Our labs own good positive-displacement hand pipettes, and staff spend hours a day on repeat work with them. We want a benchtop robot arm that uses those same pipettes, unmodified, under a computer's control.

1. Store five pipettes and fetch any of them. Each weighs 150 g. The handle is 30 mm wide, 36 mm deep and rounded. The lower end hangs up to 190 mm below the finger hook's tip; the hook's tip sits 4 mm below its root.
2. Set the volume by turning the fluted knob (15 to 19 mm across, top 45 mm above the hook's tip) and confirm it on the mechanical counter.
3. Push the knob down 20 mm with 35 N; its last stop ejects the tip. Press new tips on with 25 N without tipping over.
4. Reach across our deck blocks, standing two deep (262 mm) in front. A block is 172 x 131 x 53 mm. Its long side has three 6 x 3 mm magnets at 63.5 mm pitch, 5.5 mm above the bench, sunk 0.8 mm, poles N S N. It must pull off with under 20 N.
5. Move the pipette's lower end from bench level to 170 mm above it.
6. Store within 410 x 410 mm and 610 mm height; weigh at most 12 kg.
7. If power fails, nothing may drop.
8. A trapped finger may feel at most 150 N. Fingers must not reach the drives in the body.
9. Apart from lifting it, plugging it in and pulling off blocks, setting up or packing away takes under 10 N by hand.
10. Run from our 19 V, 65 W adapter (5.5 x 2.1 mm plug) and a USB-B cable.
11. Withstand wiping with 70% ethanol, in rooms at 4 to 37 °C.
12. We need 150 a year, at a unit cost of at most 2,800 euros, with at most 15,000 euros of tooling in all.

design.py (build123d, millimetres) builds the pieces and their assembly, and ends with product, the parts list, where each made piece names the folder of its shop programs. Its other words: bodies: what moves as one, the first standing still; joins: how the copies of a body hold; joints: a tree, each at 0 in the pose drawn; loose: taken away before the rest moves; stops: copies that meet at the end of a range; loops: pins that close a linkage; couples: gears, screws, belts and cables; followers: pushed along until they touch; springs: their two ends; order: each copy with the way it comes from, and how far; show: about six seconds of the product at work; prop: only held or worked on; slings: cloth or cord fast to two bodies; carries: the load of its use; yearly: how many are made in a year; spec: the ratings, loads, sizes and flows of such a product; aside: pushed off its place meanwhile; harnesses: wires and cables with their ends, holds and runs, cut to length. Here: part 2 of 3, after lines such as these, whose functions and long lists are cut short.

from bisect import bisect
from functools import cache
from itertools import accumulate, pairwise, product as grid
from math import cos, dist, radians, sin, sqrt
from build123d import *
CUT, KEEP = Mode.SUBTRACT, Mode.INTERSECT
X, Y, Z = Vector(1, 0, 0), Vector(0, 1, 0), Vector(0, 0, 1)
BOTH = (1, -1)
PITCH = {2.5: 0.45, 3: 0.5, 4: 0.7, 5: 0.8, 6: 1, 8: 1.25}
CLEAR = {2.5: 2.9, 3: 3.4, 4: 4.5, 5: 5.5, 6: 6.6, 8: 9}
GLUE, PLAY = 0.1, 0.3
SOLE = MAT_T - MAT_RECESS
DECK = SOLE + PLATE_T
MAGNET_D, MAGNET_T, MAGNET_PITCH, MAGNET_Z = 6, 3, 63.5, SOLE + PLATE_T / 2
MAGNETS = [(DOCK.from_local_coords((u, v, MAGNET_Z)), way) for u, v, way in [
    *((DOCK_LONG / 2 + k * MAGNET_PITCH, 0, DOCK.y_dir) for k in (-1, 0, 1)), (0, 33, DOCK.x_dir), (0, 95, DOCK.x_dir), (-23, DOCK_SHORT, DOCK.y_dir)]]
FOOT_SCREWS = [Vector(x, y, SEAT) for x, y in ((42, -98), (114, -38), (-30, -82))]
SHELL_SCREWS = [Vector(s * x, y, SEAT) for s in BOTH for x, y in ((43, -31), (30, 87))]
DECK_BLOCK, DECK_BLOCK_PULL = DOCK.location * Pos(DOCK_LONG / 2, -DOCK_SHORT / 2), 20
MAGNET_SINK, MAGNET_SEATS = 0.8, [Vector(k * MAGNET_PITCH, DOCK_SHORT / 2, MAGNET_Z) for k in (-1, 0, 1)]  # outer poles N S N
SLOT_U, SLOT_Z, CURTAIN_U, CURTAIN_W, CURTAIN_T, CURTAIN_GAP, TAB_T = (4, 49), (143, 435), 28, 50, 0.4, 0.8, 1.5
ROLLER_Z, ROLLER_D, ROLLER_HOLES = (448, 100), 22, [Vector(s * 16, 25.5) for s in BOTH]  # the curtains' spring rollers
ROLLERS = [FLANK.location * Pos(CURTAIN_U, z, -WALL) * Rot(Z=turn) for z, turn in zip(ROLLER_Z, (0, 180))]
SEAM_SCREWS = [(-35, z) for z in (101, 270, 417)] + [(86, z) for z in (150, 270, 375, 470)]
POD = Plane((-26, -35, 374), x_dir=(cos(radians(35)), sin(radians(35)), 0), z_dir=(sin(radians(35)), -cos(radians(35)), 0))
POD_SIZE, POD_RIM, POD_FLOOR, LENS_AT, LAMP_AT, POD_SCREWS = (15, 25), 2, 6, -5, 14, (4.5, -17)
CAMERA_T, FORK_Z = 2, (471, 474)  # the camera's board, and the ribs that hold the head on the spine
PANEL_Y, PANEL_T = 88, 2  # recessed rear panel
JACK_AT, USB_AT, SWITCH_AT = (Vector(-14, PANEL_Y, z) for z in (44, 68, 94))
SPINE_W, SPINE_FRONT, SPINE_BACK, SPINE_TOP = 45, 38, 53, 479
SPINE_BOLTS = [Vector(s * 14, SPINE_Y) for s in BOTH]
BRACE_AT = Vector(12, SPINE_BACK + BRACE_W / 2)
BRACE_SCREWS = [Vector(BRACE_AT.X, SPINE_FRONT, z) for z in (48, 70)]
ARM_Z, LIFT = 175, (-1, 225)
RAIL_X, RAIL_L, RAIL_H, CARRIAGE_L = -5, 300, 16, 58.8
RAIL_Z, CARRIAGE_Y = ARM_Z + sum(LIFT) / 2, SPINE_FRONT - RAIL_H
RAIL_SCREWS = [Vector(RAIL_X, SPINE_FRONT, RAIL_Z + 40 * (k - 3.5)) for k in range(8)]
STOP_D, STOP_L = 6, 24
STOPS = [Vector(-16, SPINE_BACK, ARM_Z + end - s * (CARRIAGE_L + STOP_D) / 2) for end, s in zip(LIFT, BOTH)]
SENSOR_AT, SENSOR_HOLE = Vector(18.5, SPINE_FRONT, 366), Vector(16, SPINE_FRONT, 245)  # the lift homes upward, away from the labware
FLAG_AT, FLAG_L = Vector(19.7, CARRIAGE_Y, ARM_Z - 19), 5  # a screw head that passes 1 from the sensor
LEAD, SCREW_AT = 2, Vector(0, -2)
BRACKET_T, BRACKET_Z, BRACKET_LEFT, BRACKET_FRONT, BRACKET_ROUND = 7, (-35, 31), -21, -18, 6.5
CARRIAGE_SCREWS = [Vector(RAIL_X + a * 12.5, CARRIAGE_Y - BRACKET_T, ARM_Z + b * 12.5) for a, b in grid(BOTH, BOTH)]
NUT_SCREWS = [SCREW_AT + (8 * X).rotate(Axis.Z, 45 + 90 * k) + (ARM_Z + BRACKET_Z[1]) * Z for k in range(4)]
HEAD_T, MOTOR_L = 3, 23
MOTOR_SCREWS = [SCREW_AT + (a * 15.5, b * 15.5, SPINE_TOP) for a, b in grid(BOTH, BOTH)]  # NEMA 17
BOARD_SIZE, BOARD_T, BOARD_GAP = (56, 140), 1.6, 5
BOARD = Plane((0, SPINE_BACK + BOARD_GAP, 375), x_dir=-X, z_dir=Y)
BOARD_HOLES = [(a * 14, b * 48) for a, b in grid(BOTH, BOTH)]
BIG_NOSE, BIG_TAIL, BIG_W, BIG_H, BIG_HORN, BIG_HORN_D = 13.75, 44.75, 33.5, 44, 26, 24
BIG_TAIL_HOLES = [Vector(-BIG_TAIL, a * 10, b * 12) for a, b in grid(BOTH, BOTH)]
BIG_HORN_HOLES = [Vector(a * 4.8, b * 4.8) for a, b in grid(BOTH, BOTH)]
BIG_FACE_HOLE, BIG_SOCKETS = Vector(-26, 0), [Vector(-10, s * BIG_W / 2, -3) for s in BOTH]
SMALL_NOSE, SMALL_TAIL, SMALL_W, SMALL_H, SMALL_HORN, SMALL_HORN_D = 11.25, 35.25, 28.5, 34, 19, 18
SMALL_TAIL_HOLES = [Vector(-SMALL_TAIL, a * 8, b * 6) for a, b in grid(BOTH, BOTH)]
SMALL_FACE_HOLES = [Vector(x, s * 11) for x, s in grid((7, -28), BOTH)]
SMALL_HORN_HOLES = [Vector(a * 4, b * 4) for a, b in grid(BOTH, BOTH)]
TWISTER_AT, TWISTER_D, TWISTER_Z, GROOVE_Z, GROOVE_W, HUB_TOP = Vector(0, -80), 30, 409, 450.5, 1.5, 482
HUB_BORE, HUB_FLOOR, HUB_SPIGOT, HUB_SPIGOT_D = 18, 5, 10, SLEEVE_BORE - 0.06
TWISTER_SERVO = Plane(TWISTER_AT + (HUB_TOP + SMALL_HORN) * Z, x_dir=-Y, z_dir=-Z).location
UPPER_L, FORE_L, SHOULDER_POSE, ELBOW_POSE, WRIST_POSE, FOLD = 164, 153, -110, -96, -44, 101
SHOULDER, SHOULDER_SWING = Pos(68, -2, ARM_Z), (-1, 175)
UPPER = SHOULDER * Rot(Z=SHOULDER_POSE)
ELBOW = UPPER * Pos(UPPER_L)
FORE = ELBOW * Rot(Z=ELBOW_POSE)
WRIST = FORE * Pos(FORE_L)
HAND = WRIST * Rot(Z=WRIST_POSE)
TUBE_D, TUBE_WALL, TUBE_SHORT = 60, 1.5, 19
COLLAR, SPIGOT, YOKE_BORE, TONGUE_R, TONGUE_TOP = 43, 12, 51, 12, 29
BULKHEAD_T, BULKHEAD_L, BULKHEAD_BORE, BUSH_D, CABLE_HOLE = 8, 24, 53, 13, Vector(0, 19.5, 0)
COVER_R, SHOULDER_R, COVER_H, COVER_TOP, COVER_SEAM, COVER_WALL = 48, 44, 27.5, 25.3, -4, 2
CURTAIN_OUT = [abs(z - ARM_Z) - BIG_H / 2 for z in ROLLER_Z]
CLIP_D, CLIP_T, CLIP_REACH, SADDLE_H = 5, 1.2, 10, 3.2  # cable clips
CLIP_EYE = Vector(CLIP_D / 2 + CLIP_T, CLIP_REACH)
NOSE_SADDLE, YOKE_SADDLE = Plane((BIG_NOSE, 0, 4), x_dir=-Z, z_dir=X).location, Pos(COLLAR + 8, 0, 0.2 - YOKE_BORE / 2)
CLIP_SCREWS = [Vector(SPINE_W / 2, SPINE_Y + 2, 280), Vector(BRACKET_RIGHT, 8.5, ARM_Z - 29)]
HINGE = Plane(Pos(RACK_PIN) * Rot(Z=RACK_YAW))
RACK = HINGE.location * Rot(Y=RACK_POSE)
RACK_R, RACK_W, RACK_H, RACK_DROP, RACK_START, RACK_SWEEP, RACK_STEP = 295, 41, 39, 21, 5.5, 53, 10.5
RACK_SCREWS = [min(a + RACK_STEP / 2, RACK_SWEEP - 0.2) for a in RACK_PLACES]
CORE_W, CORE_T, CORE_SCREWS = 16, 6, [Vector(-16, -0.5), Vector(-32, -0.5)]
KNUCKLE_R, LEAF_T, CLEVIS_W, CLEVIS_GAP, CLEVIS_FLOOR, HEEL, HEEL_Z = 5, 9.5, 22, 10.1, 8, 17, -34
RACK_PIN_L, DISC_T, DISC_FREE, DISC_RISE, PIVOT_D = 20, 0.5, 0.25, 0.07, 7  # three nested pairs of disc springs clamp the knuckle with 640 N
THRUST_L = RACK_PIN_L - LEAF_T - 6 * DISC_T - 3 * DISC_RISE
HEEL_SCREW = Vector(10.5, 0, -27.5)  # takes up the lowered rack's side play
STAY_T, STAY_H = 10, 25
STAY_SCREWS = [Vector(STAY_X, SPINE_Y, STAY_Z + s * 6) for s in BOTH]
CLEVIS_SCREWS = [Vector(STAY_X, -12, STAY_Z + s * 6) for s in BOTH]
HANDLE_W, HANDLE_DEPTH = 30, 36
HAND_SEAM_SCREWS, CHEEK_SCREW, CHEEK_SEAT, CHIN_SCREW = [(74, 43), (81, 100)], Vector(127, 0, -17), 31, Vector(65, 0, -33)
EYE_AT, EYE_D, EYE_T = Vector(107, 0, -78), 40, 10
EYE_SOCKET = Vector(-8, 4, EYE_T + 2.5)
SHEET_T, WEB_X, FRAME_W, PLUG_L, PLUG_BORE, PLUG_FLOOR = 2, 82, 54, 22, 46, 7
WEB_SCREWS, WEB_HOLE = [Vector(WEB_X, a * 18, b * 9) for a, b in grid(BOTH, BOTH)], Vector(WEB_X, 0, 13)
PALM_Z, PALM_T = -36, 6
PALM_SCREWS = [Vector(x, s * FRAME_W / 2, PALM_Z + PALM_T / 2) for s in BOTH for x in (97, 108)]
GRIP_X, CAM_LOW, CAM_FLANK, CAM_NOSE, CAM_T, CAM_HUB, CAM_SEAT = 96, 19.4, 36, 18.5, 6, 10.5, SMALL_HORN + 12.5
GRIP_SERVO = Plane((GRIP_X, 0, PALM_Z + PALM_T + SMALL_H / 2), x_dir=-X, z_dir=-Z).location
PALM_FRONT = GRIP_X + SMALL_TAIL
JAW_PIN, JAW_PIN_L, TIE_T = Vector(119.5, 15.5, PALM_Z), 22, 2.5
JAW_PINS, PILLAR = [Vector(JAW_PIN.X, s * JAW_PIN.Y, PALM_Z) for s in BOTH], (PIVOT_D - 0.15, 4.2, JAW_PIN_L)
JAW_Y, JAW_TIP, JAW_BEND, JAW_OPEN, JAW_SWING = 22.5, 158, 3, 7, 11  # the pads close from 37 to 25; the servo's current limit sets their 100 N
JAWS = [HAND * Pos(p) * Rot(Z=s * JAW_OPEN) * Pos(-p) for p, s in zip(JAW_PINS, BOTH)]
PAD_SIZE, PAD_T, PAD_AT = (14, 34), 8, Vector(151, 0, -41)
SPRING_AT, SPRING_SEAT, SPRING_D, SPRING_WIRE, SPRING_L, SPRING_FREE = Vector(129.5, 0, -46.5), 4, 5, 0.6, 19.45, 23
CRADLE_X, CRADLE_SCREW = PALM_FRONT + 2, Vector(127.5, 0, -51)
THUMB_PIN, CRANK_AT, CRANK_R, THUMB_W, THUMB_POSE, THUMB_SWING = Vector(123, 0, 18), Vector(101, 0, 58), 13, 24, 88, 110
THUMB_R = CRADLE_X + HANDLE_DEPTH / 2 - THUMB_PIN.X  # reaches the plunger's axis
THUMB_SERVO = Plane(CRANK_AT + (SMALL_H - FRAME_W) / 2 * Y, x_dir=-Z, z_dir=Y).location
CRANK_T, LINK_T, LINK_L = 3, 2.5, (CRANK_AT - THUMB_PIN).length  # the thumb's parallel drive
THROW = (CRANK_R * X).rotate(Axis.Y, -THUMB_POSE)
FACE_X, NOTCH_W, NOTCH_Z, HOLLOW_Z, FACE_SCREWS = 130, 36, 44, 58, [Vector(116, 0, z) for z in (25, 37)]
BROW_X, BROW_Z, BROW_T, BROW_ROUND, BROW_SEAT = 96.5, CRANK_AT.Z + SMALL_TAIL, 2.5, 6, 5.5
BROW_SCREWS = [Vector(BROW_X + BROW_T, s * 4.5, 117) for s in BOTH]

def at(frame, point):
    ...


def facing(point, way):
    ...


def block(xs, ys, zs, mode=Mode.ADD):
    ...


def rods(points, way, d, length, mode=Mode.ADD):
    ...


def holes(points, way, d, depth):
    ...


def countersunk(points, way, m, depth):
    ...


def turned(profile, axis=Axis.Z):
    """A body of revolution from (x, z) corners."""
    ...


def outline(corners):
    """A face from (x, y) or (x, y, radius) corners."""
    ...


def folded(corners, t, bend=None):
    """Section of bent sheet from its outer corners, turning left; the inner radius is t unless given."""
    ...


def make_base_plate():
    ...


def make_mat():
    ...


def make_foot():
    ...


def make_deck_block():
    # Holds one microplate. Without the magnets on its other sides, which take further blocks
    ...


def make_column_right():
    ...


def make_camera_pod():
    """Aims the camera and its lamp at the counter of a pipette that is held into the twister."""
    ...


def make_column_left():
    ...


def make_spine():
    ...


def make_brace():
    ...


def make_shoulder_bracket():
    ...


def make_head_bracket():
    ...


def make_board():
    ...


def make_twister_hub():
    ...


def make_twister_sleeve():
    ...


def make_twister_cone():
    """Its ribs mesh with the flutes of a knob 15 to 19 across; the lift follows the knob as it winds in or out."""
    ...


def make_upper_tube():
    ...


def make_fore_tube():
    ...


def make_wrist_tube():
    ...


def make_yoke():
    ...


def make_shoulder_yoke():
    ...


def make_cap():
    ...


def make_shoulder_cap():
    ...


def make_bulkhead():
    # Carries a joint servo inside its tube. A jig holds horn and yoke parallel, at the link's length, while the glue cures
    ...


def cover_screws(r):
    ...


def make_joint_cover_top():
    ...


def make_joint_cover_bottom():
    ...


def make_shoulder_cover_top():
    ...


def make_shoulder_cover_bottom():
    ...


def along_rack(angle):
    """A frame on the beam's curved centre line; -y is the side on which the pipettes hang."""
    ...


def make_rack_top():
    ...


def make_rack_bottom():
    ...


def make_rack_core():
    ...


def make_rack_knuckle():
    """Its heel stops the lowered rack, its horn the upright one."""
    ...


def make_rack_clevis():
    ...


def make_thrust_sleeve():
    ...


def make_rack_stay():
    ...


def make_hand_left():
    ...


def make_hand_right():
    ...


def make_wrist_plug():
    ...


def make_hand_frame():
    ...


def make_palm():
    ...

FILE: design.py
def make_grip_cam():
    """In its servo's frame. An oval that spreads both jaw tails within a quarter turn."""
    with BuildPart() as cam:
        with BuildSketch(Plane.XY.offset(SMALL_HORN + CAM_HUB)) as oval:
            for s, mode in zip(BOTH, (Mode.ADD, KEEP)):
                with Locations((0, s * (CAM_FLANK - CAM_LOW))):
                    Circle(CAM_FLANK, mode=mode)
            fillet(oval.vertices(), CAM_NOSE)
        extrude(amount=CAM_T)
        rods([SMALL_HORN * Z], Z, SMALL_HORN_D, CAM_HUB)
        holes(SMALL_HORN_HOLES, Z, 2.6, 40)  # close holes: the screws drive it in shear
        holes([p + CAM_SEAT * Z for p in SMALL_HORN_HOLES], Z, 5, CAM_T)
    return cam.part


def jaw(finger):
    face, top, low, pin, ear = JAW_Y + SHEET_T, PALM_Z - 0.2, PALM_Z - JAW_PIN_L + 0.2, JAW_PIN.X, 6
    up, down = top - SHEET_T - JAW_BEND, low + SHEET_T + JAW_BEND
    crest, sole, a, b = PAD_AT.Z + PAD_SIZE[1] / 2, PAD_AT.Z - PAD_SIZE[1] / 2 - 6 * finger, down + 1.1, up - 1.1
    with BuildPart() as lever:
        with BuildSketch(Plane.XZ.offset(-face)):
            add(outline([(87, a, 2), (pin - ear, a, 1), (pin - ear, down), (pin + ear, down), (pin + ear, a, 1), (139, a, 2), (139, sole, 2), (JAW_TIP, sole),
                         (JAW_TIP, crest, 2), (135, crest, 2), (135, b, 2), (pin + ear, b, 1), (pin + ear, up), (pin - ear, up), (pin - ear, b, 1), (87, b, 2)]))
        extrude(amount=SHEET_T)
        with BuildSketch(Plane.YZ.offset(pin)):
            add(folded([(JAW_PIN.Y - ear, low), (face, low), (face, top), (JAW_PIN.Y - ear, top)], SHEET_T, JAW_BEND))
        extrude(amount=ear, both=True)
        holes([JAW_PIN], -Z, PIVOT_D, JAW_PIN_L)
        if finger:  # closes round the front of the handle
            with BuildSketch(Plane.XY.offset(sole)):
                add(folded([(JAW_TIP + 12, face - 9), (JAW_TIP + 6, face), (JAW_TIP - 2, face)], SHEET_T, JAW_BEND))
            extrude(amount=6)
    return lever.part


def make_jaw_left():
    return jaw(True)


def make_jaw_right():
    return jaw(False).mirror(Plane.XZ)


def make_jaw_pillar():
    return sleeve(*PILLAR)


def make_jaw_tie():
    """Holds the pillars' lower ends together."""
    with BuildPart() as tie:
        with BuildSketch():
            SlotCenterPoint((0, 0), (JAW_PIN.Y, 0), 11)
        extrude(amount=TIE_T)
        holes([s * JAW_PIN.Y * X for s in BOTH], Z, CLEAR[4], TIE_T)
    return tie.part


def make_jaw_pad():
    with BuildPart() as pad:
        with BuildSketch():
            RectangleRounded(*PAD_SIZE, 1.5)
        extrude(amount=PAD_T)
    return pad.part


def make_jaw_spring():
    return sleeve(SPRING_D, SPRING_D - 2 * SPRING_WIRE, SPRING_L)


def make_cradle():
    centre = CRADLE_X + HANDLE_W / 2
    with BuildPart() as cradle:
        rods([(centre, 0, -56)], Z, HANDLE_W + 5, 64)
        with BuildSketch(Plane.YZ.offset(PALM_FRONT)):
            add(outline([(-18, -56), (18, -56), (18, -10, 14), (8, 0, 4), (8, 6, 2), (-8, 6, 2), (-8, 0, 4), (-18, -10, 14)]))
        extrude(amount=11.5, mode=KEEP)
        block((125.5, 138), (-15, 15), (CRADLE_SCREW.Z, PALM_Z - 4))
        block((123, PALM_FRONT + 1), (-7, 7), (CRADLE_SCREW.Z, PALM_Z))
        for y, length in ((-8, 2.5), (-5, 10), (5.5, 2.5)):  # the roller and its cheeks in one with the cradle
            rods([(PALM_FRONT, y, 6.3)], Y, 4, length)
        holes([(centre, 0, -56)], Z, HANDLE_W, 64)
        holes([(CRADLE_X, 0, -56)], Z, 0.6, 66)  # seam
        holes([CRADLE_SCREW], Z, CLEAR[3], 15)
        for s in BOTH:
            holes([SPRING_AT + s * SPRING_SEAT * Y], s * Y, SPRING_D + 0.6, 15)
    return cradle.part


def make_thumb():
    """About its pin, x toward the nose that presses the pipette's knob; the neck arches over the knob's rim."""
    nose, side = 2.5, THUMB_W / 2
    with BuildPart() as thumb:
        with BuildSketch(Plane.XZ):
            add(outline([(-5, -5, 4.5), (CRANK_R + 4.5, -4.5, 4), (CRANK_R + 4.5, nose, 2), (THUMB_R - nose, nose, 1), (THUMB_R - nose, -nose, 2.4),
                         (THUMB_R + nose, -nose, 2.4), (THUMB_R + nose, 8, 7), (-5, 5, 4.5)]))
        extrude(amount=side, both=True)
        extrude(outline([(-6, -side), (18, -side), (26, -5), (32, -5), (32, 5), (26, 5), (18, side), (-6, side)]), 9, both=True, mode=KEEP)
        rods([(PLAY - NOTCH_W / 2) * Y], Y, 9, NOTCH_W - 2 * PLAY)
        holes([-NOTCH_W * Y], Y, 4 + PLAY, 2 * NOTCH_W)
        holes([(CRANK_R, side, 0)], -Y, 4 + GLUE, THUMB_W)
    return thumb.part


def make_crank():
    with BuildPart() as crank:
        with BuildSketch() as plan:
            Circle(10)
            SlotCenterPoint((CRANK_R / 2, 0), (CRANK_R, 0), 9)
            fillet([v for v in plan.vertices() if 5 < v.X < 10], 3)
        extrude(amount=CRANK_T)
        countersunk([p + CRANK_T * Z for p in SMALL_HORN_HOLES], -Z, 2.5, CRANK_T)
        holes([CRANK_R * X], Z, 3, CRANK_T)
    return crank.part


def make_link():
    with BuildPart() as link:
        with BuildSketch() as plan:
            SlotCenterPoint((LINK_L / 2, 0), (0, 0), 5)
            with Locations((0, 0), (LINK_L, 0)):
                Circle(4.5)
            fillet([v for v in plan.vertices() if abs(v.Y) > 1], 3)
        extrude(amount=LINK_T)
        holes([(0, 0), (LINK_L, 0)], Z, 4.05, LINK_T)
    return link.part


def make_face_cover():
    """Hides the thumb drive; its V-shaped hollow clears the column's nose."""
    side = FRAME_W / 2
    with BuildPart() as cover:
        with BuildSketch(Plane.XZ):
            add(outline([(116, NOTCH_Z), (FACE_X, NOTCH_Z), (FACE_X, 86, 25), (123, 101, 4), (116, 101)]))
        extrude(amount=side + SHEET_T, both=True)
        fillet([e for e in cover.edges() if abs(e.center().Y) > side and e.center().X > 117 and e.center().Z > 50], 3)
        with BuildSketch(Plane((FACE_X, 0, HOLLOW_Z), x_dir=Y, z_dir=(-0.33, 0, 1))):
            add(outline([(0, 0, 8), (-20, -4, 8), (-45, -17), (45, -17), (20, -4, 8)]))
        extrude(amount=50, mode=CUT)
        with BuildSketch(Plane.XZ):
            add(outline([(110, 8, 5), (129.5, 8, 7), (129.5, 22, 5), (125, 28, 5), (126, NOTCH_Z + 1), (110, NOTCH_Z + 1)]))
        extrude(amount=side, both=True)
        block((100, 140), (-NOTCH_W / 2, NOTCH_W / 2), (0, NOTCH_Z), CUT)
        extrude(Plane.XZ * outline([(100, 30), (FACE_X - 2, 30), (FACE_X - 2, 46), (FACE_X - 3, 50), (FACE_X - 3, HOLLOW_Z + 3), (FACE_X - 6, 70), (100, 70)]), NOTCH_W / 2 + 0.5, both=True, mode=CUT)
        holes([(120, 0, NOTCH_Z - 9)], X, 30, 12)
        holes([(FACE_X + 49, 0, NOTCH_Z)], Z, 100, 30)
        holes([THUMB_PIN - side * Y], Y, 4.4, FRAME_W)
        holes([p - side * Y for p in FACE_SCREWS], Y, 2.3, FRAME_W)
    return cover.part


def make_brow_plate():
    with BuildPart() as plate:
        with BuildSketch(Plane.XZ):
            add(folded([(BROW_X, 130), (BROW_X, BROW_Z), (115, BROW_Z)], BROW_T))
        extrude(amount=26, both=True)
        with BuildSketch(Plane.YZ):
            add(outline([(-26, 90), (26, 90), (26, 105, 3), (12, 126, 3), (-12, 126, 3), (-26, 105, 3)]))
        extrude(amount=120, mode=KEEP)
        holes(BROW_SCREWS, -X, 2.5, BROW_T)
        holes([at(THUMB_SERVO, p) for p in SMALL_TAIL_HOLES[2:]], Z, CLEAR[2.5], BROW_T)
    return plate.part


def make_brow_block():
    back = BROW_X + BROW_T
    with BuildPart() as brow:
        with BuildSketch(Plane.XZ):
            add(outline([(back, 103), (back + 10, 103, BROW_ROUND), (back + 10, 123), (back, 123)]))
        extrude(amount=8.5, both=True)
        holes(BROW_SCREWS, X, CLEAR[2.5], BROW_SEAT)
        holes([p + BROW_SEAT * X for p in BROW_SCREWS], X, 5.2, 5)
    return brow.part


# ---- Bought parts

def sleeve(d, bore, length):
    with BuildPart() as ring:
        turned([(bore / 2, 0), (d / 2, 0), (d / 2, length), (bore / 2, length)])
    return ring.part


def key_socket(top, d):
    with BuildSketch(Plane.XY.offset(top)) as hexagon:
        RegularPolygon(0.36 * d, 6)
    extrude(hexagon.sketch, -0.4 * d, mode=CUT)


@cache
def screw(name):
    kind, size = name.split()
    d, length = map(float, size.lstrip("M").split("x"))
    cap = {2.5: 2.25, 3: 2.75, 4: 3.5, 5: 4.25}.get(d)
    head = {"ISO4762": [(d / 2, 0), (cap, 0), (cap, d)], "ISO7380": [(d / 2, 0), (0.95 * d, 0), (0.87 * d, 0.22 * d), (0.4 * d, 0.55 * d)],
            "ISO10642": [(d / 2, -0.62 * d), (1.12 * d, 0)], "ISO4026": [(d / 2, 0)], "TAPPING": [(d / 2, 0), (0.95 * d, 0), (0.95 * d, 0.48 * d), (0.62 * d, 0.83 * d)]}[kind]
    with BuildPart() as fastener:
        turned([(0, -length), (d / 2, -length), *head, (0, head[-1][1])])
        key_socket(head[-1][1], d)
    return fastener.part


def shoulder_screw(d, length, thread):
    with BuildPart() as fastener:
        rods([(0, 0, 0)], -Z, d - 1, thread)
        rods([(0, 0, 0)], Z, d, length)
        rods([length * Z], Z, 2 * d, 2.5)
        key_socket(length + 2.5, d)
    return fastener.part


def make_disc_spring():
    """Unloaded, about its middle."""
    low = -(DISC_T + DISC_FREE) / 2
    with BuildPart() as disc:
        turned([(2.6, low), (5, low + DISC_FREE), (5, -low), (2.6, low + DISC_T)])
    return disc.part


def make_curtain_roller():
    """The curtain leaves its mouth toward -y."""
    half = CURTAIN_W / 2
    with BuildPart() as case:
        block((-half - 2, half + 2), (0, ROLLER_D), (-ROLLER_D, 0))
        fillet(case.edges().filter_by(Axis.X).group_by(Axis.Z)[0], 10)
        block((-half - 2, half + 2), (0, ROLLER_D + 7), (-TAB_T, 0))
        block((-half, half), (0, 6), (-CURTAIN_GAP - CURTAIN_T, -CURTAIN_GAP), CUT)
        holes(ROLLER_HOLES, -Z, 3.2, TAB_T)
    return case.part


def make_curtain(length):
    # Without the turns that are still on the roller
    with BuildPart() as curtain:
        block((-CURTAIN_W / 2, CURTAIN_W / 2), (TAB_T - length, 6), (-CURTAIN_GAP - CURTAIN_T, -CURTAIN_GAP))
    return curtain.part


def make_curtain_bar():
    """The angle on a curtain's free end, which is screwed to the shoulder servo."""
    hole, back = at(ROLLERS[0].inverse() * SHOULDER, BIG_FACE_HOLE), -CURTAIN_GAP - CURTAIN_T
    with BuildPart() as bar:
        block((-CURTAIN_W / 2, CURTAIN_W / 2), (0, 8), (back - TAB_T, back))
        block((-15, 15), (0, TAB_T), (back, hole.Z + 2.5))
        holes([(s * hole.X, 0, hole.Z) for s in BOTH], Y, CLEAR[2.5], TAB_T)
    return bar.part


def make_clinch_nut():
    with BuildPart() as nut:
        turned([(1.5, -0.9), (2.1, -0.9), (2.1, 0), (3.15, 0), (3.15, 1.5), (1.5, 1.5)])
    return nut.part


def make_joint_servo():
    with BuildPart() as case:
        extrude(outline([(-BIG_TAIL, -BIG_W / 2, 2), (BIG_NOSE, -BIG_W / 2, 7), (BIG_NOSE, BIG_W / 2, 7), (-BIG_TAIL, BIG_W / 2, 2)]), BIG_H / 2, both=True)
        Hole(5.03)
        holes(BIG_TAIL_HOLES, X, 3, 6)
        for s in BOTH:
            holes([BIG_FACE_HOLE + s * BIG_H / 2 * Z], -s * Z, 2.5, 5)
        with Locations(BIG_SOCKETS):
            Box(10, 10, 4.2, mode=CUT)
    return case.part


def make_joint_horn():
    with BuildPart() as horn:
        Cylinder(5, 2 * BIG_HORN)
        for s in BOTH:
            rods([s * BIG_HORN * Z], -s * Z, BIG_HORN_D, BIG_HORN - BIG_H / 2 - 0.05)
            holes([p + s * BIG_HORN * Z for p in BIG_HORN_HOLES], -s * Z, 2.5, 4)
    return horn.part


def make_small_servo():
    with BuildPart() as case:
        block((-SMALL_TAIL, SMALL_NOSE), (-SMALL_W / 2, SMALL_W / 2), (-SMALL_H / 2, SMALL_H / 2))
        fillet(case.edges().filter_by(Axis.Z), 3)
        holes([SMALL_H / 2 * Z], -Z, SMALL_HORN_D + 0.06, 8)
        holes(SMALL_TAIL_HOLES, X, 2.5, 6)
        for s in BOTH:
            holes([p + s * SMALL_H / 2 * Z for p in SMALL_FACE_HOLES], -s * Z, 2.5, 5)
        block((SMALL_NOSE - 5, SMALL_NOSE), (-5, 5), (-2.1, 2.1), CUT)
        block((-2.1, 2.1), (-5, 5), (-SMALL_H / 2, 5 - SMALL_H / 2), CUT)
    return case.part


def make_small_horn():
    with BuildPart() as horn:
        rods([SMALL_HORN * Z], -Z, SMALL_HORN_D, 9.95)
        holes([p + SMALL_HORN * Z for p in SMALL_HORN_HOLES], -Z, 2.5, 4.5)
    return horn.part


def make_lift_motor():
    with BuildPart() as motor:
        block((-21.15, 21.15), (-21.15, 21.15), (0, MOTOR_L))
        chamfer(motor.edges().filter_by(Axis.Z), 4.5)
        rods([(0, 0, 0)], -Z, 22, 2)
        holes([-2 * Z], Z, 8.1, 20)
        holes([p - SCREW_AT - SPINE_TOP * Z for p in MOTOR_SCREWS], Z, 3, 4.5)
        block((-8, 8), (15, 22), (MOTOR_L - 8, MOTOR_L - 3), CUT)
    return motor.part


def make_lift_nut():
    with BuildPart() as nut:
        turned([(4.05, -10), (5.1, -10), (5.1, 0), (11, 0), (11, 3.5), (5.1, 3.5), (5.1, 5), (4.05, 5)])
        with PolarLocations(8, 4, 45):
            Hole(1.75)
    return nut.part


def rail_section(play):
    half = [(7.5 + play, 0), (7.5 + play, -4.5), (6.3 + play, -5.8), (6.3 + play, -6.8), (7.5 + play, -8), (7.5 + play, -10 - play)]
    return outline([(-x, y) for x, y in half] + half[::-1])


def make_rail():
    with BuildPart() as rail:
        extrude(rail_section(0), RAIL_L / 2, both=True)
        with Locations(*(facing((0, -10, p.Z - RAIL_Z), -Y) for p in RAIL_SCREWS)):
            CounterBoreHole(1.75, 3, 4.5)
    return rail.part


def make_carriage():
    with BuildPart() as carriage:
        block((-16, 16), (-RAIL_H, -4), (-21.7, 21.7))
        block((-15.5, 15.5), (0.6 - RAIL_H, -4), (-CARRIAGE_L / 2, CARRIAGE_L / 2))
        extrude(rail_section(0.05), CARRIAGE_L, both=True, mode=CUT)
        holes([(p.X - RAIL_X, -RAIL_H, p.Z - ARM_Z) for p in CARRIAGE_SCREWS], Y, 3, 4)
    return carriage.part


def make_home_sensor():
    with BuildPart() as sensor:
        block((-4, 4), (-7, 0), (-7, 18))
        with Locations(facing(-7 * Y, -Y)):
            CounterBoreHole(1.6, 3, 3.5)
    return sensor.part


def make_counter_camera():
    with BuildPart() as camera:
        with BuildSketch():
            SlotOverall(41, 12, rotation=90)
        extrude(amount=-CAMERA_T)
        block((-4.5, 4.5), (LAMP_AT - 4.5, LAMP_AT + 4.5), (0, POD_FLOOR - 2))
        rods([(0, LENS_AT, 0)], Z, 4, 0.6)
        holes([(0, v, 0) for v in POD_SCREWS], -Z, 2.4, CAMERA_T)
    return camera.part


def make_deck_camera():
    with BuildPart() as camera:
        turned([(0, 1), (6, 1.5), (7, 0), (12, 0), (12, 2), (17, 2), (17, 0), (EYE_D / 2, 0), (EYE_D / 2, EYE_T), (0, EYE_T)])
        with Locations(EYE_SOCKET):
            block((-5, 5), (0, 5), (-2.5, 2.5))
            Box(8, 6, 3.6, mode=CUT)
    return camera.part


def make_cable_clip():
    with BuildPart() as clip:
        block((0, 2 * CLIP_T), (-5, CLIP_REACH), (-5, 5))
        rods([CLIP_EYE - 5 * Z], Z, CLIP_D + 2 * CLIP_T, 10)
        holes([CLIP_EYE - 5 * Z], Z, CLIP_D, 10)
        holes([(0, 0, 0)], X, 4.4, 2 * CLIP_T)
    return clip.part


def make_cable_saddle():
    with BuildPart() as saddle:
        block((-4, 4), (-SADDLE_H, SADDLE_H), (0, 2 * SADDLE_H))
        holes([(-4, 0, SADDLE_H)], X, 4.1, 8)
    return saddle.part


def make_power_jack():
    with BuildPart() as jack:
        turned([(0, -13), (3.25, -13), (3.25, -8), (4, -8), (4, 0), (5, 0), (5, 2), (2.8, 2), (2.8, -7), (1, -7), (1, 1), (0, 1)])
    return jack.part


def make_jack_nut():
    with BuildPart() as nut:
        with BuildSketch():
            RegularPolygon(6.5, 6, major_radius=False)
            Circle(4, mode=CUT)
        extrude(amount=4)
    return nut.part


def barbs(half):
    """Two catches behind the panel."""
    return outline([(-half, -6), (half, -6), (half + 0.6, -PANEL_T), (-half - 0.6, -PANEL_T)])


def make_usb_socket():
    with BuildPart() as socket:
        block((-6.5, 6.5), (-18, 0), (-6, 6))
        block((-8.5, 8.5), (0, 1.5), (-8, 8))
        extrude(barbs(6.5), 2, both=True)
        block((-4.2, 4.2), (-8, 1.5), (-3.9, 3.9), CUT)  # USB-B
    return socket.part


def make_power_switch():
    with BuildPart() as switch:
        block((-9.5, 9.5), (-6.35, 6.35), (-11, 0))
        block((-10.5, 10.5), (-7.5, 7.5), (0, 2))
        extrude(Plane.XZ * barbs(9.5), 2, both=True)
        extrude(Plane.XZ * outline([(-8.3, 2), (8.3, 2), (8.3, 5.1), (-8.3, 3)]), 5, both=True)
        for s in BOTH:
            block((s * 3.1, s * 3.9), (-2.4, 2.4), (-17.1, -11))
    return switch.part


def screws(name, points, way, lift=0, frame=Location()):
    """Screws with their heads toward way, lifted that far off the points."""
    return [frame * facing(Vector(p) + lift * way, way) * screw(name) for p in points]


def copies(name, last, first=1):
    return [f"{name}-{k}" for k in range(first, last + 1)]


def toward(frame, way):
    return at(frame, way) - frame.position


def put(names, way, travel=40, *then):
    route = {"path": [travel * way, *(100 * w for w in then)]} if then else {"from": way, "travel": travel}
    return {"put": [names] if isinstance(names, str) else names, **route}


def group(name, way, travel, first, *steps):
    return [{"group": name, "steps": [{"put": first}, *steps]}, put("@" + name, way, travel)]


def hinge(name, on, moves, point, axis, span=None, **more):
    return {"name": name, "type": "hinge", "on": on, "moves": moves, "at": point, "axis": axis, **({"range": span} if span else {}), **more}


def threads(d, points, way, depth, male=False):
    return [{"male": male, "d": d, "pitch": PITCH[d], "from": Vector(p), "to": Vector(p) + depth * way} for p in points]


if __name__ == "__main__":
    FLIP, LINKS = Rot(X=180), (UPPER, FORE, HAND)
    MOTOR = Pos(SCREW_AT + (SPINE_TOP + HEAD_T) * Z)
    CRANK = HAND * Plane(THUMB_SERVO.position, x_dir=THROW, z_dir=Y).location
    LINK_PINS = [p + THROW + THUMB_W / 2 * Y for p in (CRANK_AT, THUMB_PIN)]
    OUTER = FRAME_W / 2 + SHEET_T
    yoke, cap, shoulder_cap, bulkhead = make_yoke(), make_cap(), make_shoulder_cap(), make_bulkhead()
    cover_top, cover_bottom = make_joint_cover_top(), make_joint_cover_bottom()
    assembly = Compound(children=[
        Location() * make_base_plate(),  # Base plate-1
        Location() * make_mat(),  # Grip mat-1
        *[facing(p, way) * sleeve(MAGNET_D, 0, MAGNET_T) for p, way in MAGNETS],  # Dock magnet
        Location() * make_foot(),  # Foot housing-1
        Location() * make_column_left(),  # Column shell left-1
        Location() * make_column_right(),  # Column shell right-1
        *[Pos(p.X, p.Y, DECK) * FLIP * sleeve(5, 4, -8) for p in FOOT_SCREWS + SHELL_SCREWS],  # Base insert
        *screws("ISO4762 M4x12", FOOT_SCREWS + SHELL_SCREWS, -Z),  # Base screw

        *screws("TAPPING 2.9x13", [(0, y, z) for y, z in SEAM_SCREWS], X, 4),  # Column screw
        *[roller * make_curtain_roller() for roller in ROLLERS],  # Curtain roller
        *[s for roller in ROLLERS for s in screws("TAPPING 2.9x6.5", ROLLER_HOLES, -Z, TAB_T, roller)],  # Roller screw
        ROLLERS[0] * make_curtain(CURTAIN_OUT[0]),  # Upper curtain-1
        ROLLERS[1] * make_curtain(CURTAIN_OUT[1]),  # Lower curtain-1
        *[roller * Pos(Y=-length) * make_curtain_bar() for roller, length in zip(ROLLERS, CURTAIN_OUT)],  # Curtain bar
        *[s for way in (Z, -Z) for s in screws("ISO7380 M2.5x6", [BIG_FACE_HOLE], way, BIG_H / 2 + TAB_T, SHOULDER)],  # Curtain screw
        Location() * make_camera_pod(),  # Camera pod-1
        POD.offset(-POD_FLOOR).location * make_counter_camera(),  # Counter camera-1
        POD.location * Pos(0, LAMP_AT, -1.2) * Box(5, 5, 1.6),  # Counter LED-1
        *screws("TAPPING 2.2x6.5", [(0, v, -POD_FLOOR) for v in POD_SCREWS], -Z, CAMERA_T, POD.location),  # Camera screw
        facing(JACK_AT, Y) * make_power_jack(),  # Power jack-1
        facing(JACK_AT - PANEL_T * Y, -Y) * make_jack_nut(),  # Jack nut-1
        Pos(USB_AT) * make_usb_socket(),  # USB socket-1
        Plane(SWITCH_AT, x_dir=X, z_dir=Y).location * make_power_switch(),  # Power switch-1
        Location() * make_spine(),  # Spine-1
        *screws("ISO10642 M6x25", SPINE_BOLTS, -Z, -SOLE),  # Spine bolt
        Location() * make_brace(),  # Spine brace-1
        *screws("ISO10642 M8x25", [BRACE_AT], -Z, -SOLE),  # Brace bolt
        *screws("ISO4762 M5x25", BRACE_SCREWS, -Y),  # Brace screw
        Pos(RAIL_X, SPINE_FRONT, RAIL_Z) * make_rail(),  # Lift rail-1
        Pos(RAIL_X, SPINE_FRONT, ARM_Z) * make_carriage(),  # Lift carriage-1
        *screws("ISO4762 M3x12", RAIL_SCREWS, -Y, 5.5),  # Rail screw
        *[facing(p, -Y) * sleeve(STOP_D, 0, STOP_L) for p in STOPS],  # Lift stop
        Pos(SENSOR_AT) * make_home_sensor(),  # Home sensor-1
        *screws("ISO4762 M3x10", [SENSOR_AT], -Y, 3.5),  # Sensor screw
        Location() * make_shoulder_bracket(),  # Shoulder bracket-1
        *screws("ISO4762 M3x10", CARRIAGE_SCREWS, -Y),  # Carriage screw
        facing(FLAG_AT, Y) * sleeve(6, 3.2, FLAG_L),  # Flag spacer-1
        *screws("ISO4762 M3x10", [FLAG_AT], Y, FLAG_L),  # Flag screw
        Location() * make_head_bracket(),  # Head bracket-1
        *screws("ISO4762 M5x12", SPINE_BOLTS, Z, SPINE_TOP + HEAD_T),  # Head screw
        MOTOR * make_lift_motor(),  # Lift motor-1
        MOTOR * Pos(Z=-141) * Cylinder(4, 318),  # Lead screw-1
        Pos(SCREW_AT + NUT_SCREWS[0].Z * Z) * make_lift_nut(),  # Lift nut-1
        *screws("ISO4762 M3x6", MOTOR_SCREWS, -Z),  # Motor screw
        *screws("ISO4762 M3x10", NUT_SCREWS, Z, 3.5),  # Nut screw
        BOARD.location * make_board(),  # Control board-1
        *[BOARD.location * Pos(*p, -BOARD_GAP) * sleeve(6, 3.2, BOARD_GAP) for p in BOARD_HOLES],  # Board spacer
        *screws("ISO4762 M3x12", BOARD_HOLES, Z, BOARD_T, BOARD.location),  # Board screw
        *[Pos(p) * make_cable_clip() for p in CLIP_SCREWS],  # Cable clip
        *screws("ISO7380 M4x8", CLIP_SCREWS, X, 2 * CLIP_T),  # Clip screw
        *[place * make_small_servo() for place in (TWISTER_SERVO, HAND * GRIP_SERVO, HAND * THUMB_SERVO)],  # Small servo
        *[place * make_small_horn() for place in (TWISTER_SERVO, HAND * GRIP_SERVO, CRANK)],  # Small horn
        *screws("ISO4762 M2.5x8", SMALL_TAIL_HOLES, -X, HEAD_T, TWISTER_SERVO),  # Twister screw
        Pos(TWISTER_AT + GROOVE_Z * Z) * make_twister_hub(),  # Twister hub-1
        *screws("ISO4762 M2.5x8", SMALL_HORN_HOLES, Z, SMALL_HORN + HUB_FLOOR, TWISTER_SERVO),  # Hub screw
        Pos(TWISTER_AT + TWISTER_Z * Z) * make_twister_sleeve(),  # Twister sleeve-1
        Pos(TWISTER_AT + TWISTER_Z * Z) * make_twister_cone(),  # Twister cone-1
        *[place * make_joint_servo() for place in (SHOULDER, ELBOW, WRIST)],  # Joint servo
        *[link * make_joint_horn() for link in LINKS],  # Joint horn
        *[s for place, t in ((SHOULDER, BRACKET_T), (ELBOW, BULKHEAD_T), (WRIST, BULKHEAD_T)) for s in screws("ISO4762 M3x12", BIG_TAIL_HOLES, -X, t, place)],  # Servo screw
        *[s for link in LINKS for way in (Z, -Z) for s in screws("ISO10642 M2.5x6", BIG_HORN_HOLES, way, TONGUE_TOP, link)],  # Yoke screw
        *[place * make_cable_saddle() for servo, link in zip((SHOULDER, ELBOW, WRIST), LINKS) for place in (servo * NOSE_SADDLE, link * YOKE_SADDLE)],  # Cable saddle
        UPPER * make_shoulder_yoke(),  # Shoulder yoke-1
        *[link * yoke for link in LINKS[1:]],  # Yoke
        UPPER * make_upper_tube(),  # Upper arm tube-1
        FORE * make_fore_tube(),  # Forearm tube-1
        HAND * make_wrist_tube(),  # Wrist tube-1
        *[place * bulkhead for place in (ELBOW, WRIST)],  # Bulkhead
        *[place * Rot(Y=-90) * sleeve(BUSH_D, BUSH_D - 2, 9) for place in (*(p * Pos(CABLE_HOLE - BIG_TAIL * X) for p in (ELBOW, WRIST)), HAND * Pos(WEB_HOLE + SHEET_T * X))],  # Cable bush
        *[place * shoulder_cap for place in (UPPER, UPPER * FLIP)],  # Shoulder cap
        *[place * cap for link in LINKS[1:] for place in (link, link * FLIP)],  # Joint cap
        SHOULDER * make_shoulder_cover_top(),  # Shoulder cover top-1
        SHOULDER * make_shoulder_cover_bottom(),  # Shoulder cover bottom-1
        *[place * cover_top for place in (ELBOW, WRIST)],  # Joint cover top
        *[place * cover_bottom for place in (ELBOW, WRIST)],  # Joint cover bottom
        *[s for place, r in ((SHOULDER, SHOULDER_R), (ELBOW, COVER_R), (WRIST, COVER_R)) for s in screws("TAPPING 2.2x9.5", cover_screws(r), -Z, 3, place)],  # Cover screw
        Location() * make_rack_stay(),  # Rack stay-1
        *screws("ISO4762 M5x20", STAY_SCREWS, -X),  # Stay screw
        HINGE.location * make_rack_clevis(),  # Rack clevis-1
        *screws("ISO10642 M4x20", CLEVIS_SCREWS, X, STAY_T),  # Clevis screw
        RACK * facing(-LEAF_T / 2 * Y, Y) * shoulder_screw(5, RACK_PIN_L, 6),  # Rack pin-1
        RACK * facing(LEAF_T / 2 * Y, Y) * make_thrust_sleeve(),  # Thrust sleeve-1
        *[RACK * facing((LEAF_T / 2 + THRUST_L + (k + 0.5) * DISC_T + (k // 2 + 0.5) * DISC_RISE) * Y, BOTH[k // 2 % 2] * Y) * make_disc_spring() for k in range(6)],  # Disc spring
        RACK * make_rack_knuckle(),  # Rack knuckle-1
        *screws("ISO4026 M5x10", [HEEL_SCREW], -Y, 4.7, RACK),  # Heel screw
        RACK * make_rack_core(),  # Rack core-1
        *screws("ISO4762 M4x12", CORE_SCREWS, Z, CORE_T / 2 - RACK_DROP, RACK),  # Core screw
        RACK * make_rack_top(),  # Rack shell top-1
        RACK * make_rack_bottom(),  # Rack shell bottom-1
        *screws("TAPPING 2.9x16", [along_rack(a).position for a in RACK_SCREWS], -Z, 5.5, RACK),  # Rack screw
        HAND * make_wrist_plug(),  # Wrist plug-1
        HAND * make_hand_frame(),  # Hand frame-1
        *[HAND * facing(CHEEK_SCREW + FRAME_W / 2 * way, -way) * make_clinch_nut() for way in (Y, -Y)],  # Cheek nut
        *screws("ISO7380 M3x8", WEB_SCREWS, X, SHEET_T, HAND),  # Frame screw
        HAND * make_palm(),  # Palm plate-1
        *[s for p in PALM_SCREWS for s in screws("ISO7380 M3x8", [p], (p.Y * Y).normalized(), SHEET_T, HAND)],  # Palm screw
        *screws("ISO10642 M2.5x10", SMALL_FACE_HOLES, Z, SMALL_H / 2 + PALM_T, HAND * GRIP_SERVO),  # Grip servo screw
        HAND * GRIP_SERVO * make_grip_cam(),  # Grip cam-1
        *screws("ISO4762 M2.5x16", SMALL_HORN_HOLES, Z, CAM_SEAT, HAND * GRIP_SERVO),  # Cam screw
        JAWS[0] * make_jaw_left(),  # Jaw left-1
        JAWS[1] * make_jaw_right(),  # Jaw right-1
        *[HAND * facing(p, -Z) * make_jaw_pillar() for p in JAW_PINS],  # Jaw pillar
        HAND * Pos(JAW_PIN.X, 0, PALM_Z - JAW_PIN_L - TIE_T) * Rot(Z=90) * make_jaw_tie(),  # Jaw tie-1
        *screws("ISO7380 M4x30", JAW_PINS, -Z, JAW_PIN_L + TIE_T, HAND),  # Pillar screw
        *[place * Plane(PAD_AT + s * JAW_Y * Y, x_dir=X, z_dir=-s * Y).location * make_jaw_pad() for place, s in zip(JAWS, BOTH)],  # Jaw pad
        *[HAND * facing(SPRING_AT + s * SPRING_SEAT * Y, s * Y) * make_jaw_spring() for s in BOTH],  # Jaw spring
        HAND * make_cradle(),  # Cradle-1
        *screws("ISO4762 M3x20", [CRADLE_SCREW], -Z, 0, HAND),  # Cradle screw
        *screws("ISO7380 M2.5x6", SMALL_FACE_HOLES, -Z, SMALL_H / 2 + SHEET_T, HAND * THUMB_SERVO),  # Thumb servo screw
        CRANK * Pos(Z=SMALL_HORN) * make_crank(),  # Thumb crank-1
        *screws("ISO10642 M2.5x6", SMALL_HORN_HOLES, Z, SMALL_HORN + CRANK_T, CRANK),  # Crank screw
        HAND * Plane(LINK_PINS[1] + 0.25 * Y, x_dir=CRANK_AT - THUMB_PIN, z_dir=Y).location * make_link(),  # Thumb link-1
        HAND * facing(LINK_PINS[0], Y) * shoulder_screw(4, LINK_T + 0.5, 3),  # Link pin-1
        HAND * Pos(THUMB_PIN) * Rot(Y=-THUMB_POSE) * make_thumb(),  # Thumb-1
        HAND * facing(LINK_PINS[1] + 5.5 * Y, -Y) * sleeve(4, 0, 28),  # Link dowel-1
        HAND * facing(THUMB_PIN - 30 * Y, Y) * sleeve(4, 0, 60),  # Thumb pin-1
        HAND * make_face_cover(),  # Face cover-1
        *[s for way in (Y, -Y) for s in screws("TAPPING 2.9x9.5", FACE_SCREWS, way, OUTER, HAND)],  # Face screw
        HAND * make_brow_plate(),  # Brow plate-1
        *screws("ISO7380 M2.5x6", SMALL_TAIL_HOLES[2:], -X, BROW_T, HAND * THUMB_SERVO),  # Brow screw
        HAND * make_brow_block(),  # Brow block-1
        *screws("ISO4762 M2.5x8", BROW_SCREWS, X, BROW_SEAT, HAND),  # Block screw
        HAND * Pos(EYE_AT) * make_deck_camera(),  # Deck camera-1
        HAND * Pos(EYE_AT + 0.5 * Z) * sleeve(34, 24, 1.5),  # Deck LED ring-1
        HAND * make_hand_left(),  # Hand shell left-1
        HAND * make_hand_right(),  # Hand shell right-1
        *screws("TAPPING 2.9x13", [(x, 0, z) for x, z in HAND_SEAM_SCREWS], -Y, 4, HAND),  # Hood screw
        *[s for way in (Y, -Y) for s in screws("ISO7380 M3x6", [CHEEK_SCREW], way, CHEEK_SEAT, HAND)],  # Cheek screw
        *screws("ISO7380 M3x10", [CHIN_SCREW], -Z, 0, HAND),  # Chin screw
        DECK_BLOCK * make_deck_block(),  # Deck block-1
        *[DECK_BLOCK * facing(p - MAGNET_SINK * Y, -Y) * sleeve(MAGNET_D, 0, MAGNET_T) for p in MAGNET_SEATS],  # Deck block magnet
    ])

WHITE, CREAM, STEEL, ALU = "#f2f2f0 paint", "#e9dcb4 plastic", "stainless steel 304", "aluminium 6061-T6"
AHEAD, LEFT = toward(HAND, X), toward(HAND, Y)
CURTAINS = [[f"{side} curtain-1", f"Curtain roller-{k}", f"Curtain bar-{k}"] for k, side in enumerate(("Upper", "Lower"), 1)]
OPEN, BEFORE_RACK, TURN = {"elbow": 70, "shoulder": 60}, {"shoulder": 19.8, "elbow": 40.3, "wrist": -40.1}, 360 / LEAD
FOLDING = {"joint": "elbow", "grip": "Forearm tube-1", "at": at(FORE, (FORE_L / 2, TUBE_D / 2, 0)), "hold": "Base plate-1", "by": ["gear drag"], "curve": [[0, 4], [70, 4]], "source": "worked"}
RACKING = {"joint": "rack", "grip": "Rack shell top-1", "at": at(RACK * along_rack(RACK_SWEEP), RACK_H / 2 * Z), "hold": "Base plate-1", "by": [["Thrust sleeve-1", "Rack knuckle-1"], ["Rack clevis-1", "Rack knuckle-1"], *copies("Disc spring", 6)], "source": "worked"}
MADE = [
    ("cast polyurethane", WHITE, "Column shell left, Column shell right"),
    ("PA12", WHITE, "Rack shell top, Rack shell bottom, Hand shell left, Hand shell right, Face cover, Shoulder cover top, Shoulder cover bottom, "
                    "Joint cover top, Joint cover bottom, Shoulder cap, Joint cap, Camera pod"),
    ("cast polyurethane", "#1b1f22 paint", "Foot housing"),
    ("PA12", CREAM, "Cradle, Thumb"),
    (STEEL, "stainless steel", "Base plate, Head bracket, Rack knuckle, Hand frame, Thumb crank, Thumb link, Jaw tie, Brow plate, Brow block"),
    ("brass C360", "brass", "Jaw pillar, Thrust sleeve"),
    ("stainless steel 420", "stainless steel", "Jaw left, Jaw right"),
    (ALU, "aluminium", "Spine, Spine brace, Shoulder bracket, Shoulder yoke, Yoke, Bulkhead, Wrist plug, Rack stay, Rack clevis, Rack core, Palm plate"),
    (ALU, "black anodised", "Twister hub, Twister sleeve"),
    ("filament-wound GRP", "#0c0c0e paint", "Upper arm tube, Forearm tube, Wrist tube"),
    ("acetal (POM)", "white plastic", "Grip cam"),
    ("rubber NBR", "#a6a596 rubber", "Grip mat"),
    ("rubber NBR", "black rubber", "Twister cone"),
    ("rubber NBR", "#c01e2a rubber", "Jaw pad"),
    (STEEL, "stainless steel", "Jaw spring"),
    ("FR4", "green", "Control board")]
STANDARD = {
    "MAGNET 6x3": "Dock magnet", "INSERT M4x8": "Base insert", "ISO2338 4x28": "Link dowel", "ISO2338 4x60": "Thumb pin", "ISO2338 6x24": "Lift stop",
    "JACK 5.5x2.1": "Power jack", "ISO4035 M8x1": "Jack nut", "SWITCH rocker": "Power switch", "ISO4026 M5x10": "Heel screw", "CLINCH M3": "Cheek nut",
    "ISO4762 M2.5x8": "Twister screw, Hub screw, Block screw", "ISO4762 M2.5x16": "Cam screw", "ISO4762 M3x6": "Motor screw", "ISO4762 M3x10": "Carriage screw, Nut screw, Flag screw, Sensor screw",
    "ISO4762 M3x12": "Rail screw, Board screw, Servo screw", "ISO4762 M3x20": "Cradle screw", "ISO4762 M4x12": "Base screw, Core screw",
    "ISO4762 M5x12": "Head screw", "ISO4762 M5x20": "Stay screw", "ISO4762 M5x25": "Brace screw",
    "ISO7380 M2.5x6": "Curtain screw, Thumb servo screw, Brow screw", "ISO7380 M3x6": "Cheek screw", "ISO7380 M3x8": "Frame screw, Palm screw", "ISO7380 M3x10": "Chin screw", "ISO7380 M4x8": "Clip screw",
    "ISO7380 M4x30": "Pillar screw", "ISO10642 M2.5x6": "Yoke screw, Crank screw", "ISO10642 M2.5x10": "Grip servo screw", "ISO10642 M4x20": "Clevis screw", "ISO10642 M6x25": "Spine bolt", "ISO10642 M8x25": "Brace bolt",
    "TAPPING 2.2x6.5": "Camera screw", "TAPPING 2.2x9.5": "Cover screw", "TAPPING 2.9x6.5": "Roller screw", "TAPPING 2.9x9.5": "Face screw", "TAPPING 2.9x13": "Column screw, Hood screw", "TAPPING 2.9x16": "Rack screw"}
UNITS = {  # name: material, finish, grams, threads, flexible
    "bus servo 33.5 x 58.5 x 44 with horn and idler bearing, 12 V, stall 10 N m at 4.4 A, with a set current limit": {
        "Joint servo": ("aluminium", "black paint", 150, threads(3, BIG_TAIL_HOLES, X, 6) + [t for s in BOTH for t in threads(2.5, [BIG_FACE_HOLE + s * BIG_H / 2 * Z], -s * Z, 5)]),
        "Joint horn": ("steel", "steel", 20, [t for s in BOTH for t in threads(2.5, [p + s * BIG_HORN * Z for p in BIG_HORN_HOLES], -s * Z, 4)])},
    "bus servo 28.5 x 46.5 x 34 with horn, 12 V, stall 4 N m at 2.3 A, with a set current limit": {
        "Small servo": ("aluminium", "black paint", 76, threads(2.5, SMALL_TAIL_HOLES, X, 6) + [t for s in BOTH for t in threads(2.5, [p + s * SMALL_H / 2 * Z for p in SMALL_FACE_HOLES], -s * Z, 5)]),
        "Small horn": ("steel", "steel", 6, threads(2.5, [p + SMALL_HORN * Z for p in SMALL_HORN_HOLES], -Z, 4.5))},
    "NEMA 17 stepper 23 long with PH socket, Tr8 x 2 spindle and flange nut, 1 A, 0.13 N m": {
        "Lift motor": ("laminated steel", "black paint", 130, threads(3, [p - SCREW_AT - SPINE_TOP * Z for p in MOTOR_SCREWS], Z, 4.5)),
        "Lead screw": (STEEL, "steel", 99, [{"male": True, "d": 8, "pitch": LEAD, "from": [0, 0, -159], "to": [0, 0, 138]}]),
        "Lift nut": ("brass", "brass", 14, [{"male": False, "d": 8, "pitch": LEAD, "from": [0, 0, -10], "to": [0, 0, 5]}])},
    "profile rail and carriage miniature 15, long, 300 long, 6.37 kN": {
        "Lift rail": ("bearing steel", "ground steel", 318, []),
        "Lift carriage": ("bearing steel", "ground steel", 92, threads(3, [(p.X - RAIL_X, -RAIL_H, p.Z - ARM_Z) for p in CARRIAGE_SCREWS], Y, 4))},
    "roll-up way cover 50 wide, 300 long, on a spring roller, with a self-adhesive end and its angle": {
        "Curtain roller": ("aluminium", "black anodised", 35, []), "Curtain bar": ("aluminium", "black anodised", 2, []),
        **dict.fromkeys(("Upper curtain", "Lower curtain"), ("rubber coated fabric", "black rubber", 7, [], True))},
    "disc spring DIN 2093 A, 10 x 5.2 x 0.5, 325 N": {"Disc spring": ("spring steel 51CrV4", "blackened steel", 0.2, [], True)},
    "USB camera module with white LED, 5 V 0.8 W": {"Counter camera": ("ABS", "black plastic", 5, []), "Counter LED": ("silicone", "#f0e68c plastic", 0.1, [])},
    "USB camera 40 round with LED ring, 5 V 1.2 W": {"Deck camera": ("ABS", "black plastic", 16, []), "Deck LED ring": ("PC", "#55584f plastic", 1, [])},
    "flat inductive sensor 8 x 7 x 25, NPN, 12 V": {"Home sensor": ("PBT", "black plastic", 4, [])},
    "USB-B panel socket, snap-in": {"USB socket": ("PBT", "black plastic", 6, [])},
    "nylon loop clamp for 5 mm cable, M4": {"Cable clip": ("PA6", "black plastic", 0.5, [])},
    "adhesive clip for 4 mm cable": {"Cable saddle": ("PA6", "black plastic", 0.2, [])},
    "nylon cable bush 13 x 11 x 9": {"Cable bush": ("PA6", "black plastic", 0.2, [])},
    "round spacer M3 x 5, bore 3.2, outside 6, nylon": dict.fromkeys(("Board spacer", "Flag spacer"), ("PA6", "white plastic", 0.2, [])),
    "shoulder screw 5 x 20, M4, low head": {"Rack pin": (STEEL, "stainless steel", 4, threads(4, [(0, 0, 0)], -Z, 6, True))},
    "shoulder screw 4 x 3, M3, low head": {"Link pin": ("alloy steel 12.9", "blackened steel", 1, threads(3, [(0, 0, 0)], -Z, 3, True))}}


def joint_steps(k, top, bottom, place, link, name):
    """Covers round the k-th joint servo, then the next link over them."""
    out = toward(place, X)
    return [put(f"Cable saddle-{2 * k - 1}", out), put(top, Z), put(bottom, -Z, 15, out), put(copies("Cover screw", 2 * k, 2 * k - 1), -Z), put("@" + name, toward(link, X), 70),
            put(copies("Yoke screw", 8 * k - 4, 8 * k - 7), Z), put(copies("Yoke screw", 8 * k, 8 * k - 3), -Z, 9, out)]


def link_group(name, k, link, tube, yoke):
    back = toward(link, -X)
    return {"group": name, "steps": [{"put": [f"Joint servo-{k}", f"Joint horn-{k}"]}, put(f"Bulkhead-{k - 1}", back), put([*copies("Servo screw", 4 * k, 4 * k - 3), f"Cable bush-{k - 1}"], back),
                                     put(tube, back, 50), put(yoke, back), put(f"Cable saddle-{2 * k - 2}", back, 80)]}


def end(copy, by, place, point, out, row=X, **more):
    return {"on": copy, "by": by, "at": at(place, point), "out": toward(place, out), "row": toward(place, row), **more}


def socket(ref, **more):
    return {"board": "Control board-1", "ref": ref, "after": "Board screw-1", **more}


def taped(copy, point, along, place=Location(), **more):
    return {"by": "tape", "on": copy, "at": at(place, point), "along": toward(place, along), **more}


def usb(name, a, b):
    """A twisted data pair, the supply and the screen's drain wire."""
    cores = [(name + "_5V", "red", 0.25), (name + "_DM", "white", 0.02), (name + "_DP", "green", 0.02), ("GND", "black", 0.25), ("GND", "grey", 0)]
    return [{"kind": "5x0.06 screened USB robot cable", "d": 2.2, "from": a, "to": b, "cores": [[net, str(k), str(k), *rest] for k, (net, *rest) in enumerate(cores, 1)]}]


def bus(a, b, gauge, amps):
    wires = [("GND", f"AWG{gauge} black", amps), ("ARM_12V", f"AWG{gauge} red", amps), ("BUS", "AWG28 yellow", 0.01)]
    return [[net, f"{a}.{k}", f"{b}.{k}", wire + " silicone", load] for k, (net, wire, load) in enumerate(wires, 1)]


def lead(name, after, ref, unit, holds, run, wires=(), cables=()):
    """A harness from one unit to its socket on the board."""
    return {"name": name, "after": after, "ends": {"unit": unit, "board": socket(ref, fitted_in_place=unit["by"] == "lead")}, "holds": holds,
            "runs": [{"via": ["unit", *run, "board"], **({"cover": "twisted"} if wires else {})}], "cables": cables,
            "wires": [[net, f"board.{k}", f"unit.{pin[0] if pin else k}", wire, amps] for k, (net, wire, amps, *pin) in enumerate(wires, 1)]}


BEHIND, MOTOR_PLUG = SPINE_BACK + 2, SPINE_TOP + HEAD_T + MOTOR_L - 5.5
JOINT_AMPS, GRIP_AMPS, THUMB_AMPS, TWISTER_AMPS = 0.35, 1.1, 0.7, 0.15  # the current limits set in the servos, 3 A in all
SERVOS = list(zip(copies("Joint servo", 3), (SHOULDER, ELBOW, WRIST), ("Shoulder yoke-1", "Yoke-1", "Yoke-2"), (UPPER, FORE, HAND)))
LOOMS, PAIR_AT = ("Lift loop", "Upper arm", "Forearm", "Hand"), Vector(-4, 19.5, 12)


def arrival(k):
    """Ends, holds and runs where a loom reaches the k-th joint servo: a bus plug, and the camera's plug pair under the cover."""
    servo, place, *_ = SERVOS[k]
    length, bow = (36, (-17, 27, 0)) if k else (32, (-10, 24, 5))  # the shoulder's lead keeps clear of the slot's edge
    return ({"servo": end(servo, "JST EH 3", place, BIG_SOCKETS[0], Y, after=servo, keyed="both sockets of a servo are alike"),
             "camera": end(servo, "PicoBlade 5", place, PAIR_AT, -X, Z, after=servo, mates=LOOMS[k + 1] + ".usb")},
            {"side": taped(servo, (-29, BIG_W / 2 + 2.5, 8), X, place, after=servo)},
            [["side", length, at(place, bow), "servo"], ["side", 24, "camera"]])
